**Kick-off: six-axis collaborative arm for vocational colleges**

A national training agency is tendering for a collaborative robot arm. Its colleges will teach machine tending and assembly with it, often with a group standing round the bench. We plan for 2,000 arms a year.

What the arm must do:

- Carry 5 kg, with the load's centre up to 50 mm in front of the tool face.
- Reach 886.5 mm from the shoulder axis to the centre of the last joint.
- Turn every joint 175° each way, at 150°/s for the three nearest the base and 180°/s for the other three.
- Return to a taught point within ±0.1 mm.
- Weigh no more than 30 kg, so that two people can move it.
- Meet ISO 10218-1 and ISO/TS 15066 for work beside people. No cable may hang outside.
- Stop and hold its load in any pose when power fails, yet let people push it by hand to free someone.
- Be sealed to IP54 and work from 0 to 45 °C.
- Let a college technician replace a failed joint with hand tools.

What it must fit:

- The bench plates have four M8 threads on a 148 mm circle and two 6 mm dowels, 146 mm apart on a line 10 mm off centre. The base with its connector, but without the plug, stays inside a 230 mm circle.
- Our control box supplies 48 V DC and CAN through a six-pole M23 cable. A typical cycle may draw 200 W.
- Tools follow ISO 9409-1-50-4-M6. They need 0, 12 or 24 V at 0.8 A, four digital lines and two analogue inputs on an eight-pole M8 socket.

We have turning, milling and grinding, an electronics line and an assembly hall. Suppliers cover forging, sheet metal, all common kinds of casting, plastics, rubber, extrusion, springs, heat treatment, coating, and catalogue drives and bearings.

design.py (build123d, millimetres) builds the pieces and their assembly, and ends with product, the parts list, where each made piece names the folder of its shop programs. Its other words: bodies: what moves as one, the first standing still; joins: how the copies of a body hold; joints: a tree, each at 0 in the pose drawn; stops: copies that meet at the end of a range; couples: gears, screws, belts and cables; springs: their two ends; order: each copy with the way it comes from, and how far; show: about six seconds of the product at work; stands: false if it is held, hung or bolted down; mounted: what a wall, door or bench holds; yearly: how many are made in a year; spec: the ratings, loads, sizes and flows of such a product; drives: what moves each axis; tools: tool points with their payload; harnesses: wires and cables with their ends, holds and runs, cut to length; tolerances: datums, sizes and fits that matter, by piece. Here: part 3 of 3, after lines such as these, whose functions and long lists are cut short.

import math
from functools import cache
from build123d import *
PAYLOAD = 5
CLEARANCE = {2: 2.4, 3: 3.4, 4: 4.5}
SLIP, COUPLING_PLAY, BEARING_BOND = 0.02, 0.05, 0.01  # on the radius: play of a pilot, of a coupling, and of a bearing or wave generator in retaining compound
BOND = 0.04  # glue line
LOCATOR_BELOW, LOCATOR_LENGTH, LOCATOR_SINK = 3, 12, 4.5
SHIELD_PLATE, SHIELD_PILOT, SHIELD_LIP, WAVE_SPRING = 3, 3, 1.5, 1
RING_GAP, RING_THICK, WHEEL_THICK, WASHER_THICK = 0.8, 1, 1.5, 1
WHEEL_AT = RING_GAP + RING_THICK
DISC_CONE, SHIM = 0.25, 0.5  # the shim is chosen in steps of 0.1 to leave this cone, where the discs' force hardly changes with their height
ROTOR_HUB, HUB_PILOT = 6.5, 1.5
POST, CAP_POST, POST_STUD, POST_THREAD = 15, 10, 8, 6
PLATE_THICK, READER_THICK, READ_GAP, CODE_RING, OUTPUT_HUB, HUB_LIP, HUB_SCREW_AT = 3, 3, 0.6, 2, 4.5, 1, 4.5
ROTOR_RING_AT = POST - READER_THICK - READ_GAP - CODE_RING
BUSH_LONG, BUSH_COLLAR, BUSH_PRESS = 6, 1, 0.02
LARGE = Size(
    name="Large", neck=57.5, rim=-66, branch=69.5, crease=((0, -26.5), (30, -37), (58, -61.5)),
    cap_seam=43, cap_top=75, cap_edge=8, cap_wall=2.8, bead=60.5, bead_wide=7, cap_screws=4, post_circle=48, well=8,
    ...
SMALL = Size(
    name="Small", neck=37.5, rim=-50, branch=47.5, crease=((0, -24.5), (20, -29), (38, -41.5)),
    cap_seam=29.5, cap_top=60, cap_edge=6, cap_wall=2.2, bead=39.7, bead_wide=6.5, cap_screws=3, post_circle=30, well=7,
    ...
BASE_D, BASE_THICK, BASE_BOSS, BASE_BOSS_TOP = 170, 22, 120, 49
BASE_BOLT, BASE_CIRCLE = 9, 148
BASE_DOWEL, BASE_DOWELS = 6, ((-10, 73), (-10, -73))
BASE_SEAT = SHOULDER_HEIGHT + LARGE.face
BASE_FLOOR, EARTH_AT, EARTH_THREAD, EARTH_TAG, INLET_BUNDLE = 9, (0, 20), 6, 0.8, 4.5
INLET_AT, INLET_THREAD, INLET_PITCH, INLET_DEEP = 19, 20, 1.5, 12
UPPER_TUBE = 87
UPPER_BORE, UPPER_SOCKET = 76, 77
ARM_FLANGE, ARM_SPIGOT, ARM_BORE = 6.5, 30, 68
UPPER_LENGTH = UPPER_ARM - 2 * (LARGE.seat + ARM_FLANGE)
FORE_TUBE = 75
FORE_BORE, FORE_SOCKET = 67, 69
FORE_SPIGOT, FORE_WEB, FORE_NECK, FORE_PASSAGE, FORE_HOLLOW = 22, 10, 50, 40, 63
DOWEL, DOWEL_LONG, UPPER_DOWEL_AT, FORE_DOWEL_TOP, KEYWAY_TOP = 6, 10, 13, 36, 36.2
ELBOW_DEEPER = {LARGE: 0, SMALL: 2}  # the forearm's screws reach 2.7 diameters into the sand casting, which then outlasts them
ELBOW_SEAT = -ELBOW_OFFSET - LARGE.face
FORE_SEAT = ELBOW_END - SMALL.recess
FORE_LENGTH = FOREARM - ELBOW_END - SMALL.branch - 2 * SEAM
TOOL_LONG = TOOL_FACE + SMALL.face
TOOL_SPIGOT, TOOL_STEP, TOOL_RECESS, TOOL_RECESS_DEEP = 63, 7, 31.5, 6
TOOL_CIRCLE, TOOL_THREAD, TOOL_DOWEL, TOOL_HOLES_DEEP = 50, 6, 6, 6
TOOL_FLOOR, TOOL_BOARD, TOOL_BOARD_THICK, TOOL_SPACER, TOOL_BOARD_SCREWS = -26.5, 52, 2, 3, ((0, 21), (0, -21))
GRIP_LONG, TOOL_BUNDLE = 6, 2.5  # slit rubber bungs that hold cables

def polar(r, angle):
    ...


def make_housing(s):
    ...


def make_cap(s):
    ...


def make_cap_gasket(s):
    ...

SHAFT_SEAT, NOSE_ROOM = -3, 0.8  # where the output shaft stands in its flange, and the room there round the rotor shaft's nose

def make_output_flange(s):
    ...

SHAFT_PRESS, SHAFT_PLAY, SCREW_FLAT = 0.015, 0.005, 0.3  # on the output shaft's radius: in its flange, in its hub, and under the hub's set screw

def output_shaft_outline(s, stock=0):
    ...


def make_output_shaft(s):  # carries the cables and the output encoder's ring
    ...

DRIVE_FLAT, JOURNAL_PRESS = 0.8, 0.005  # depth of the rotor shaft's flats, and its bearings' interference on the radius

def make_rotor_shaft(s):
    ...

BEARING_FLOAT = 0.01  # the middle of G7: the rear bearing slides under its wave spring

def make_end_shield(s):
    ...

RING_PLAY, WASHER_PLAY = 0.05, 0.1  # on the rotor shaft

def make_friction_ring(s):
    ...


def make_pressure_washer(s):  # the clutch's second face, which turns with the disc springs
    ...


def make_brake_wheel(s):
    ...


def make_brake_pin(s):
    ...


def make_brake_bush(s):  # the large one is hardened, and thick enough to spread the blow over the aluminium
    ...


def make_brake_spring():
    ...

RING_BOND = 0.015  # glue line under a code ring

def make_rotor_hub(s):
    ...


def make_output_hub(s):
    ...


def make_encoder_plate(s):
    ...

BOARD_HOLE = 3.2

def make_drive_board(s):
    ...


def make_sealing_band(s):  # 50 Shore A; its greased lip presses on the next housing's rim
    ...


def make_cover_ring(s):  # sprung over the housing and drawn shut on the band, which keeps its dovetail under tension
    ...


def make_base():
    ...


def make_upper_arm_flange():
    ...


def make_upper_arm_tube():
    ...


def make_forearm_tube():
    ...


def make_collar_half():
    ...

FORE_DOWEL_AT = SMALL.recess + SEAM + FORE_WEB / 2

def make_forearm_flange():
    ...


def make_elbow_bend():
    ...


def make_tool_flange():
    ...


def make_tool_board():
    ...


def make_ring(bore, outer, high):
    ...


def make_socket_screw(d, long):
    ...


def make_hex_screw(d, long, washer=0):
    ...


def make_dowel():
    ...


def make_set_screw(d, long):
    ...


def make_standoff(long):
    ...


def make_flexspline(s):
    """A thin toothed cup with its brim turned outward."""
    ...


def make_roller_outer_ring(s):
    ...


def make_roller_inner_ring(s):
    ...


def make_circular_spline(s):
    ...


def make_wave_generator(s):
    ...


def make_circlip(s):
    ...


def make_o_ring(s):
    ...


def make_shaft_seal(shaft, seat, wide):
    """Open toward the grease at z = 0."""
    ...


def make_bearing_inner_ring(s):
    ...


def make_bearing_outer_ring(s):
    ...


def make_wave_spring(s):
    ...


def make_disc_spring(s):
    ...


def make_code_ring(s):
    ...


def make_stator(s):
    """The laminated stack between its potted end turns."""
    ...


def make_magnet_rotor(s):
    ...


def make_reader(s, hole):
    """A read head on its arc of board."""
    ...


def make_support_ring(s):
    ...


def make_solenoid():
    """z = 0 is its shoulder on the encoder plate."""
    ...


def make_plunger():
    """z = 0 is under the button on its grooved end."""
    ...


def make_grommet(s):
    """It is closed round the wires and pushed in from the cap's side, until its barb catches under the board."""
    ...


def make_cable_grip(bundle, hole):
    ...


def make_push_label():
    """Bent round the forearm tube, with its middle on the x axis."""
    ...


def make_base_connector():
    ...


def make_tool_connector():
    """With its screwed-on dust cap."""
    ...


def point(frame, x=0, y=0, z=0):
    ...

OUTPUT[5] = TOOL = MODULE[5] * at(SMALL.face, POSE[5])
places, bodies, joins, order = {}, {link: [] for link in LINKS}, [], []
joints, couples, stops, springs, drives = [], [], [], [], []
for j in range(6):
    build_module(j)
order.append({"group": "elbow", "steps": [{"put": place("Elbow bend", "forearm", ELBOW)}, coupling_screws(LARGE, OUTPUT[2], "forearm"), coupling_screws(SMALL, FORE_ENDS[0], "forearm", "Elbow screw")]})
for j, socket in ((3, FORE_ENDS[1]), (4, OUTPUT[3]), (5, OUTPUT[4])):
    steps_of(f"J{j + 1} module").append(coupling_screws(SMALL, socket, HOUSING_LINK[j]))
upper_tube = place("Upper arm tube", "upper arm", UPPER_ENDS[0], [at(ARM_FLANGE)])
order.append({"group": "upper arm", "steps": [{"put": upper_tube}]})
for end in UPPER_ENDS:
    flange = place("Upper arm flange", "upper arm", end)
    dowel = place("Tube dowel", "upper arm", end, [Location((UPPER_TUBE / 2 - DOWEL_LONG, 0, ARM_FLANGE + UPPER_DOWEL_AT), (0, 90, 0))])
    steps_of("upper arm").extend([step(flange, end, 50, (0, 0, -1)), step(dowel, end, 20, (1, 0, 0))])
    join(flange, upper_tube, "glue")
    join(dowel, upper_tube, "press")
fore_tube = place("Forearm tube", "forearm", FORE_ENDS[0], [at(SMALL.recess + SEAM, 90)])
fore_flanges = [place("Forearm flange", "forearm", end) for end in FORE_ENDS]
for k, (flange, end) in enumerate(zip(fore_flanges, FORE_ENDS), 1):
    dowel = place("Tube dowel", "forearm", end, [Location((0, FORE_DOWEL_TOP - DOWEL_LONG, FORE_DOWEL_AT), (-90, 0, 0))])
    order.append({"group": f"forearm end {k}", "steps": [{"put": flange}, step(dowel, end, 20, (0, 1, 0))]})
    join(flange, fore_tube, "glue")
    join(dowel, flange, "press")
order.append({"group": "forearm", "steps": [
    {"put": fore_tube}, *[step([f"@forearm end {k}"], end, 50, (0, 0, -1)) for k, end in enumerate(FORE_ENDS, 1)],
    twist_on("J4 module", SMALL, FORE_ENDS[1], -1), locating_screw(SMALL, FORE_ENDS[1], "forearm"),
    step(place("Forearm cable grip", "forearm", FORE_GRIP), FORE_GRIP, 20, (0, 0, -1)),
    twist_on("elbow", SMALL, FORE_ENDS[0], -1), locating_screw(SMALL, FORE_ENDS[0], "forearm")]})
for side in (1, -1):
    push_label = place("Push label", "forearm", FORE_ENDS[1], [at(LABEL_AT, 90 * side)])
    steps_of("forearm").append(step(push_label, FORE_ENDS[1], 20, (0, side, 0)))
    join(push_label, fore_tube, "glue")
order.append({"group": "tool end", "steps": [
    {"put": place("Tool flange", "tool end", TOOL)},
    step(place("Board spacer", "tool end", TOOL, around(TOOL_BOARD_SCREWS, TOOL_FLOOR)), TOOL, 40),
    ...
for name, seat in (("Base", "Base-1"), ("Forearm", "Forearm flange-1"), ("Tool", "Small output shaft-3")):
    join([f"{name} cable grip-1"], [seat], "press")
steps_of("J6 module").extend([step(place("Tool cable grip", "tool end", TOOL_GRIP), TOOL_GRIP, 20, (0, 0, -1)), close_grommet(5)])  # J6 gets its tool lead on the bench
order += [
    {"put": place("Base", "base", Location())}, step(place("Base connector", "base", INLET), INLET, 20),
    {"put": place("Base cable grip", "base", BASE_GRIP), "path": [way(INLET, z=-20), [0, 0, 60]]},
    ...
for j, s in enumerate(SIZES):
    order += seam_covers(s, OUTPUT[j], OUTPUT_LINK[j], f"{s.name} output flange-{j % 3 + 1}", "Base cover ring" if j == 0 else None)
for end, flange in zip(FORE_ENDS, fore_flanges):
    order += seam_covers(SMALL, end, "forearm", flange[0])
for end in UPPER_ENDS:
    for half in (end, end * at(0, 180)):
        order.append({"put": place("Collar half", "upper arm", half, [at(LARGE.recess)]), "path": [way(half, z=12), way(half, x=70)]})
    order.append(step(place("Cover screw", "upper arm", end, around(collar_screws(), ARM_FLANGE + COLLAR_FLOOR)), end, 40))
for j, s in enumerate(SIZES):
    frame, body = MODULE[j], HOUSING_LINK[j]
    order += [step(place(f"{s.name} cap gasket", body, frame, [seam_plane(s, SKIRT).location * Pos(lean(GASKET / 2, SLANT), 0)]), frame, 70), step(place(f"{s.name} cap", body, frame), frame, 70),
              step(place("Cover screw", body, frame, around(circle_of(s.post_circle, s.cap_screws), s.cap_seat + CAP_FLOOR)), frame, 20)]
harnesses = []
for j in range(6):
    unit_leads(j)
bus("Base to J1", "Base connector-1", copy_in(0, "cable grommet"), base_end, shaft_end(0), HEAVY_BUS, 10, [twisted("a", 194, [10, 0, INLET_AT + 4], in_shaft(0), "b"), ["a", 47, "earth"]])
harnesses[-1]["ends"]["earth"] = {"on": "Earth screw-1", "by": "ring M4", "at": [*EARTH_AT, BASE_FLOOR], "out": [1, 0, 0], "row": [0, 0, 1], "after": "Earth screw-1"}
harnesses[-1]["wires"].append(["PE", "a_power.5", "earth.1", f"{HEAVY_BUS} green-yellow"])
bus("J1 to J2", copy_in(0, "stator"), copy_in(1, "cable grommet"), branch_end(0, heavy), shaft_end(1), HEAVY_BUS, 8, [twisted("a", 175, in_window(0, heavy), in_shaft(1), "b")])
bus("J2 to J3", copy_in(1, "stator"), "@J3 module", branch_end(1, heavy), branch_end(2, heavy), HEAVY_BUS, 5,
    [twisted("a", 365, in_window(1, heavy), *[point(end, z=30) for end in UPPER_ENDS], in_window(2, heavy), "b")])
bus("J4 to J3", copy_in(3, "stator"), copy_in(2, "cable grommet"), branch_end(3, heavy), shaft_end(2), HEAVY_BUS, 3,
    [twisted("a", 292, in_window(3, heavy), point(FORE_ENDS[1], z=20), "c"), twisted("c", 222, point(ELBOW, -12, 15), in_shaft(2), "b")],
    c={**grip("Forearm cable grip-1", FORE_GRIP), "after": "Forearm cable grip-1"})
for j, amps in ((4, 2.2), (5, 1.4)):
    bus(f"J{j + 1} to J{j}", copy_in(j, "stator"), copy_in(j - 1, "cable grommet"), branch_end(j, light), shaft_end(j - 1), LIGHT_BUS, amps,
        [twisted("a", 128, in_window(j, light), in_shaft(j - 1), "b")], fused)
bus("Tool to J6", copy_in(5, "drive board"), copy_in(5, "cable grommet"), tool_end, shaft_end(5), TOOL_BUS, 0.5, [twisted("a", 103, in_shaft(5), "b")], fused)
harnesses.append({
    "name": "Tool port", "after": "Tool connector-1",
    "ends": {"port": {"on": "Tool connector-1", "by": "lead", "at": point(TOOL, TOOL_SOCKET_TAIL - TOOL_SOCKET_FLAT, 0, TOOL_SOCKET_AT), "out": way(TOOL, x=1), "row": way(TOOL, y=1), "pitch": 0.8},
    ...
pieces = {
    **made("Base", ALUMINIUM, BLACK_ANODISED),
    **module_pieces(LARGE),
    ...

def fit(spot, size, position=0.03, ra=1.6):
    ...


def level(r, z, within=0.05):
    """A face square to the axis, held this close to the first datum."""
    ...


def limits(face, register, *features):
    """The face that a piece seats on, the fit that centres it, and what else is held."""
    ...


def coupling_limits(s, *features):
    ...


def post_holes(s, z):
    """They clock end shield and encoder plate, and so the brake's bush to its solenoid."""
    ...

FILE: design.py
def module_tolerances(s):
    n, bearing, journal, tube, ring_seat = s.name, s.bearing[1] / 2, s.bearing[0] / 2, s.tube[0] / 2, s.code_ring[1] / 2 - RING_BOND
    shoulder, tube_wall, tube_end = s.front_bearing + s.bearing[2], sum(s.tube) / 4, output_shaft_outline(s)[0][-1][1]
    return {
        f"{n} housing": limits(
            (0, s.race, s.bulkhead), fit((0, s.gear_bore, s.bulkhead - 5), "H7"), fit((0, bearing + BEARING_BOND, s.front_bearing + 2), "JS6", 0.02, 0.8),
            fit((0, s.seal[0] / 2, s.nose + 2), "H8", 0.05), fit((0, s.stator / 2, s.stack[1]), "H7"), fit((s.seat + 1, s.pilot, 0), "H7", 0.05),
            level(bearing - 1, s.front_bearing), level(s.stator / 2 + 1.5, s.deck)),
        f"{n} end shield": limits(
            (0, 1 - s.plate, -SHIELD_PLATE), fit((0, SLIP - s.stator / 2, -SHIELD_PLATE - 1), "h7"), fit((0, bearing + BEARING_FLOAT, -SHIELD_LIP - 2), "JS7"),
            level(bearing, 0), level(bearing - 1, -SHIELD_LIP), fit((*polar(*s.pin), -1), "H7", 0.05), *post_holes(s, -1)),
        f"{n} encoder plate": limits(
            (s.tube[0], 0, 0), fit((0, tube + 1, 1), "H7", 0.1), {"at": [*polar(*s.pin), 1], "position": 0.1}, *post_holes(s, 1)),
        f"{n} rotor shaft": limits(
            (0, journal + 0.6, shoulder), *[fit((0, journal + JOURNAL_PRESS, z), "js5", 0.01, 0.4) for z in (shoulder - 2, s.rear_bearing + 2)],
            fit((0, s.cam_bore / 2 - BEARING_BOND, s.cam[1] - 2), "js6", 0.01, 0.8), fit((0, s.inner_seal[0] / 2, s.gear_front - 1), "h9", 0.02, 0.4),
            fit((0, s.rotor_seat / 2 - BOND, s.stack[0] + 2), "js8"), level(journal + 0.5, s.rear_bearing), level(s.hub_thread / 2, s.hub_stop)),
        f"{n} friction ring": {"general": "ISO 2768-mK", "datums": [[s.inner_ring / 2 - 0.5, 0, -SHIELD_LIP - WAVE_SPRING]],
                               "features": [level(s.friction / 2 - 1, z) for z in (RING_GAP, WHEEL_AT)]},
        f"{n} rotor hub": limits(
            (0, journal - 0.2, HUB_PILOT), fit((0, journal + SLIP, HUB_PILOT / 2), "H7"), fit((0, ring_seat, ROTOR_HUB - 1), "h7"),
            level(journal + 1, 0), level(ring_seat + 1, s.shield + ROTOR_RING_AT - s.hub_at)),
        f"{n} output flange": limits(
            (s.race - 1, 0, s.flange_hub), fit((s.spline_pilot[0] - SLIP, 0, s.flange_hub + 0.5), "h7"), fit((s.pilot - COUPLING_PLAY, 0, 2), "h7"),
            fit((0, tube, 0), "H7"), fit((0, s.inner_seal[1] / 2, s.flange_hub - 2), "H8"), level(tube_wall, SHAFT_SEAT)),
        f"{n} output shaft": limits(
            (0, tube_wall, 0), fit((0, tube + SHAFT_PRESS, 2), "js6", 0.01, 0.8), fit((0, tube - SHAFT_PLAY, tube_end - 2), "h6", 0.01, 0.8), level(tube_wall, tube_end, 0.1)),
        f"{n} output hub": limits(
            (0, tube_wall, CODE_RING + OUTPUT_HUB), fit((0, tube, 1), "H7"), fit((0, ring_seat, 1), "h7"), level(ring_seat + 1, CODE_RING))}


def tube_limits(outer, socket, long, *features):
    return limits((0, (outer + socket) / 4, 0), *[fit((0, socket / 2, z), "H8", 0.1) for z in (5, long - 5)], *features)


tolerances = {
    **module_tolerances(LARGE),
    **module_tolerances(SMALL),
    "Large brake bush": limits((0, LARGE.bush_collar / 2 - 0.3, 0), fit((0, LARGE.bush / 2 + BUSH_PRESS, -2), "js6", 0.01, 0.8), fit((0, LARGE.pin_stem / 2, -2), "H7", 0.02, 0.4)),
    "Base": limits((30, 0, 0), fit((0, LARGE.pilot, BASE_SEAT + 1), "H7"), *[fit((x, y, BASE_THICK / 2), "H7", 0.05) for x, y in BASE_DOWELS]),
    "Upper arm tube": tube_limits(UPPER_TUBE, UPPER_SOCKET, UPPER_LENGTH, *[fit((UPPER_TUBE / 2 - 2, 0, z), "H7", 0.05) for z in (UPPER_DOWEL_AT, UPPER_LENGTH - UPPER_DOWEL_AT)]),
    "Upper arm flange": coupling_limits(LARGE, fit((0, UPPER_SOCKET / 2 - BOND, ARM_FLANGE + 5), "h8"), fit((ARM_BORE / 2 + 2, 0, ARM_FLANGE + UPPER_DOWEL_AT), "H7", 0.05)),
    "Forearm tube": tube_limits(FORE_TUBE, FORE_SOCKET, FORE_LENGTH),
    "Forearm flange": coupling_limits(SMALL, fit((FORE_SOCKET / 2 - BOND, 0, FORE_DOWEL_AT), "h8"), fit((0, FORE_SOCKET / 2 - 2, FORE_DOWEL_AT), "H7", 0.05)),
    "Elbow bend": limits((ELBOW_SEAT, 0, LARGE.pilot - 1), fit((ELBOW_SEAT - 1, 0, LARGE.pilot), "H7"), fit((0, FORE_SEAT + 1, SMALL.pilot), "H7", 0.1)),
    "Tool flange": limits(
        (TOOL_CIRCLE / 2, 0, -TOOL_LONG), fit((TOOL_SPIGOT / 2, 0, 3 - TOOL_LONG), "h8"), fit((TOOL_RECESS / 2, 0, 3 - TOOL_LONG), "H7"),
        fit((-TOOL_CIRCLE / 2, 0, 3 - TOOL_LONG), "H7", 0.05), fit((0, SMALL.pilot, 1), "H7", 0.05))}


def copies(name, piece):
    return [spot * piece for spot in places[name]]


if __name__ == "__main__":
    assembly = Compound(children=[
        *copies("Base", make_base()),  # Base
        *copies("Base connector", make_base_connector()),  # Base connector
        *copies("Large housing", make_housing(LARGE)),  # Large housing
        *copies("Large cap", make_cap(LARGE)),  # Large cap
        *copies("Large cap gasket", make_cap_gasket(LARGE)),  # Large cap gasket
        *copies("Large stator", make_stator(LARGE)),  # Large stator
        *copies("Large magnet rotor", make_magnet_rotor(LARGE)),  # Large magnet rotor
        *copies("Large rotor shaft", make_rotor_shaft(LARGE)),  # Large rotor shaft
        *copies("Large rotor bearing inner ring", make_bearing_inner_ring(LARGE)),  # Large rotor bearing inner ring
        *copies("Large rotor bearing outer ring", make_bearing_outer_ring(LARGE)),  # Large rotor bearing outer ring
        *copies("Large wave spring", make_wave_spring(LARGE)),  # Large wave spring
        *copies("Large end shield", make_end_shield(LARGE)),  # Large end shield
        *copies("Large shaft seal", make_shaft_seal(LARGE.bearing[0], *LARGE.seal)),  # Large shaft seal
        *copies("Large inner shaft seal", make_shaft_seal(*LARGE.inner_seal)),  # Large inner shaft seal
        *copies("Large O-ring", make_o_ring(LARGE)),  # Large O-ring
        *copies("Large flexspline", make_flexspline(LARGE)),  # Large flexspline
        *copies("Large crossed roller bearing outer ring", make_roller_outer_ring(LARGE)),  # Large crossed roller bearing outer ring
        *copies("Large crossed roller bearing inner ring", make_roller_inner_ring(LARGE)),  # Large crossed roller bearing inner ring
        *copies("Large circular spline", make_circular_spline(LARGE)),  # Large circular spline
        *copies("Large wave generator", make_wave_generator(LARGE)),  # Large wave generator
        *copies("Large circlip", make_circlip(LARGE)),  # Large circlip
        *copies("Large reducer screw", make_socket_screw(LARGE.screw, LARGE.brim_screw)),  # Large reducer screw
        *copies("Large output flange", make_output_flange(LARGE)),  # Large output flange
        *copies("Large output shaft", make_output_shaft(LARGE)),  # Large output shaft
        *copies("Large flange screw", make_socket_screw(LARGE.screw, LARGE.spline_screw)),  # Large flange screw
        *copies("Large friction ring", make_friction_ring(LARGE)),  # Large friction ring
        *copies("Large brake wheel", make_brake_wheel(LARGE)),  # Large brake wheel
        *copies("Large pressure washer", make_pressure_washer(LARGE)),  # Large pressure washer
        *copies("Large disc spring", make_disc_spring(LARGE)),  # Large disc spring
        *copies("Large shim", make_ring(LARGE.bearing[0] + 2 * RING_PLAY, LARGE.shim, SHIM)),  # Large shim
        *copies("Large rotor hub", make_rotor_hub(LARGE)),  # Large rotor hub
        *copies("Large rotor encoder ring", make_code_ring(LARGE)),  # Large rotor encoder ring
        *copies("Large rotor encoder reader", make_reader(LARGE, 2)),  # Large rotor encoder reader
        *copies("Large encoder plate", make_encoder_plate(LARGE)),  # Large encoder plate
        *copies("Large support ring", make_support_ring(LARGE)),  # Large support ring
        *copies("Large output encoder reader", make_reader(LARGE, CLEARANCE[2])),  # Large output encoder reader
        *copies("Large output encoder ring", make_code_ring(LARGE)),  # Large output encoder ring
        *copies("Large output hub", make_output_hub(LARGE)),  # Large output hub
        *copies("Large drive board", make_drive_board(LARGE)),  # Large drive board
        *copies("Large cable grommet", make_grommet(LARGE)),  # Large cable grommet

        *copies("Large motor lead grip", make_cable_grip(2 * LARGE.motor_leads[2], LARGE.lead_hole[1])),  # Large motor lead grip
        *copies("Large coupling screw", make_hex_screw(LARGE.screw, LARGE.screw_long)),  # Large coupling screw
        *copies("Large sealing band", make_sealing_band(LARGE)),  # Large sealing band
        *copies("Large cover ring", make_cover_ring(LARGE)),  # Large cover ring
        *copies("Small housing", make_housing(SMALL)),  # Small housing
        *copies("Small cap", make_cap(SMALL)),  # Small cap
        *copies("Small cap gasket", make_cap_gasket(SMALL)),  # Small cap gasket
        *copies("Small stator", make_stator(SMALL)),  # Small stator
        *copies("Small magnet rotor", make_magnet_rotor(SMALL)),  # Small magnet rotor
        *copies("Small rotor shaft", make_rotor_shaft(SMALL)),  # Small rotor shaft
        *copies("Small rotor bearing inner ring", make_bearing_inner_ring(SMALL)),  # Small rotor bearing inner ring
        *copies("Small rotor bearing outer ring", make_bearing_outer_ring(SMALL)),  # Small rotor bearing outer ring
        *copies("Small wave spring", make_wave_spring(SMALL)),  # Small wave spring
        *copies("Small end shield", make_end_shield(SMALL)),  # Small end shield
        *copies("Small shaft seal", make_shaft_seal(SMALL.bearing[0], *SMALL.seal)),  # Small shaft seal
        *copies("Small inner shaft seal", make_shaft_seal(*SMALL.inner_seal)),  # Small inner shaft seal
        *copies("Small O-ring", make_o_ring(SMALL)),  # Small O-ring
        *copies("Small flexspline", make_flexspline(SMALL)),  # Small flexspline
        *copies("Small crossed roller bearing outer ring", make_roller_outer_ring(SMALL)),  # Small crossed roller bearing outer ring
        *copies("Small crossed roller bearing inner ring", make_roller_inner_ring(SMALL)),  # Small crossed roller bearing inner ring
        *copies("Small circular spline", make_circular_spline(SMALL)),  # Small circular spline
        *copies("Small wave generator", make_wave_generator(SMALL)),  # Small wave generator
        *copies("Small circlip", make_circlip(SMALL)),  # Small circlip
        *copies("Small reducer screw", make_socket_screw(SMALL.screw, SMALL.brim_screw)),  # Small reducer screw
        *copies("Small output flange", make_output_flange(SMALL)),  # Small output flange
        *copies("Small output shaft", make_output_shaft(SMALL)),  # Small output shaft
        *copies("Small flange screw", make_socket_screw(SMALL.screw, SMALL.spline_screw)),  # Small flange screw
        *copies("Small friction ring", make_friction_ring(SMALL)),  # Small friction ring
        *copies("Small brake wheel", make_brake_wheel(SMALL)),  # Small brake wheel
        *copies("Small pressure washer", make_pressure_washer(SMALL)),  # Small pressure washer
        *copies("Small disc spring", make_disc_spring(SMALL)),  # Small disc spring
        *copies("Small shim", make_ring(SMALL.bearing[0] + 2 * RING_PLAY, SMALL.shim, SHIM)),  # Small shim
        *copies("Small rotor hub", make_rotor_hub(SMALL)),  # Small rotor hub
        *copies("Small rotor encoder ring", make_code_ring(SMALL)),  # Small rotor encoder ring
        *copies("Small rotor encoder reader", make_reader(SMALL, 2)),  # Small rotor encoder reader
        *copies("Small encoder plate", make_encoder_plate(SMALL)),  # Small encoder plate
        *copies("Small support ring", make_support_ring(SMALL)),  # Small support ring
        *copies("Small output encoder reader", make_reader(SMALL, CLEARANCE[2])),  # Small output encoder reader
        *copies("Small output encoder ring", make_code_ring(SMALL)),  # Small output encoder ring
        *copies("Small output hub", make_output_hub(SMALL)),  # Small output hub
        *copies("Small drive board", make_drive_board(SMALL)),  # Small drive board
        *copies("Small cable grommet", make_grommet(SMALL)),  # Small cable grommet
        *copies("Small motor lead grip", make_cable_grip(2 * SMALL.motor_leads[2], SMALL.lead_hole[1])),  # Small motor lead grip
        *copies("Small coupling screw", make_hex_screw(SMALL.screw, SMALL.screw_long, SMALL.washer)),  # Small coupling screw
        *copies("Small sealing band", make_sealing_band(SMALL)),  # Small sealing band
        *copies("Small cover ring", make_cover_ring(SMALL)),  # Small cover ring
        *copies("Base cover ring", make_cover_ring(LARGE)),  # Base cover ring
        *copies("Upper arm tube", make_upper_arm_tube()),  # Upper arm tube
        *copies("Upper arm flange", make_upper_arm_flange()),  # Upper arm flange
        *copies("Collar half", make_collar_half()),  # Collar half
        *copies("Elbow bend", make_elbow_bend()),  # Elbow bend
        *copies("Elbow screw", make_hex_screw(SMALL.screw, SMALL.screw_long + ELBOW_DEEPER[SMALL], SMALL.washer)),  # Elbow screw
        *copies("Forearm tube", make_forearm_tube()),  # Forearm tube
        *copies("Forearm flange", make_forearm_flange()),  # Forearm flange
        *copies("Push label", make_push_label()),  # Push label
        *copies("Tube dowel", make_dowel()),  # Tube dowel
        *copies("Tool flange", make_tool_flange()),  # Tool flange
        *copies("Tool board", make_tool_board()),  # Tool board
        *copies("Tool connector", make_tool_connector()),  # Tool connector
        *copies("Large brake pin", make_brake_pin(LARGE)),  # Large brake pin
        *copies("Large brake bush", make_brake_bush(LARGE)),  # Large brake bush
        *copies("Brake pin", make_brake_pin(SMALL)),  # Brake pin
        *copies("Brake spring", make_brake_spring()),  # Brake spring
        *copies("Brake solenoid", make_solenoid()),  # Brake solenoid
        *copies("Solenoid plunger", make_plunger()),  # Solenoid plunger
        *copies("Brake bush", make_brake_bush(SMALL)),  # Brake bush
        *copies("Short standoff", make_standoff(CAP_POST)),  # Short standoff
        *copies("Long standoff", make_standoff(POST)),  # Long standoff
        *copies("Base cable grip", make_cable_grip(INLET_BUNDLE, INLET_THREAD - INLET_PITCH)),  # Base cable grip
        *copies("Forearm cable grip", make_cable_grip(LARGE.grommet[0], FORE_PASSAGE)),  # Forearm cable grip
        *copies("Tool cable grip", make_cable_grip(TOOL_BUNDLE, SMALL.tube[1])),  # Tool cable grip
        *copies("Board spacer", make_ring(BOARD_HOLE, 6, TOOL_SPACER)),  # Board spacer
        *copies("Locating screw", make_set_screw(3, LOCATOR_LENGTH)),  # Locating screw
        *copies("Hub set screw", make_set_screw(3, 8)),  # Hub set screw
        *copies("Reader screw", make_socket_screw(2, 10)),  # Reader screw
        *copies("Cover screw", make_socket_screw(3, 8)),  # Cover screw
        *copies("Earth screw", make_socket_screw(4, 6)),  # Earth screw
        *copies("Board screw", make_socket_screw(3, 10)),  # Board screw
    ])

product = {
    "name": "Six-axis collaborative robot arm, 5 kg",
    "yearly": 2000,
    "pieces": pieces,
    "bodies": bodies,
    "joins": joins,
    "joints": joints,
    "couples": couples,
    "stops": stops,
    "springs": springs,
    "drives": drives,
    "tools": [{"on": "Tool flange-1", "at": point(TOOL, z=-TOOL_LONG), "payload_kg": PAYLOAD}],
    "harnesses": harnesses,
    "order": order,
    "tolerances": tolerances,
    "stands": False,
    "mounted": ["Base-1"],
    "spec": {"grams": 24000, "volts": 48, "watts": 200, "ip": 54, "celsius": [0, 45], "mates": [["Base-1", f"PCD {BASE_CIRCLE}"], ["Tool flange-1", f"PCD {TOOL_CIRCLE}"]]},
    "show": [
        {"move": {"J1": -40, "J2": 55, "J3": -15, "J4": 40, "J5": 64.5, "J6": -57}, "seconds": 1.5},
        {"move": {"J1": -40, "J2": 75, "J3": 0, "J4": 75, "J5": 64.5, "J6": -57}, "seconds": 0.8},
        {"move": {"J1": 50, "J2": 45, "J3": -15, "J4": 30, "J5": 64.5, "J6": -120}, "seconds": 1.1},
        {"move": {"J1": 140, "J2": 85, "J3": -25, "J4": 60, "J5": 64.5, "J6": -190}, "seconds": 1.1},
        {"move": {"J1": 0, "J2": 0, "J3": 0, "J4": 0, "J5": 0, "J6": 0}, "seconds": 1.8}],
}
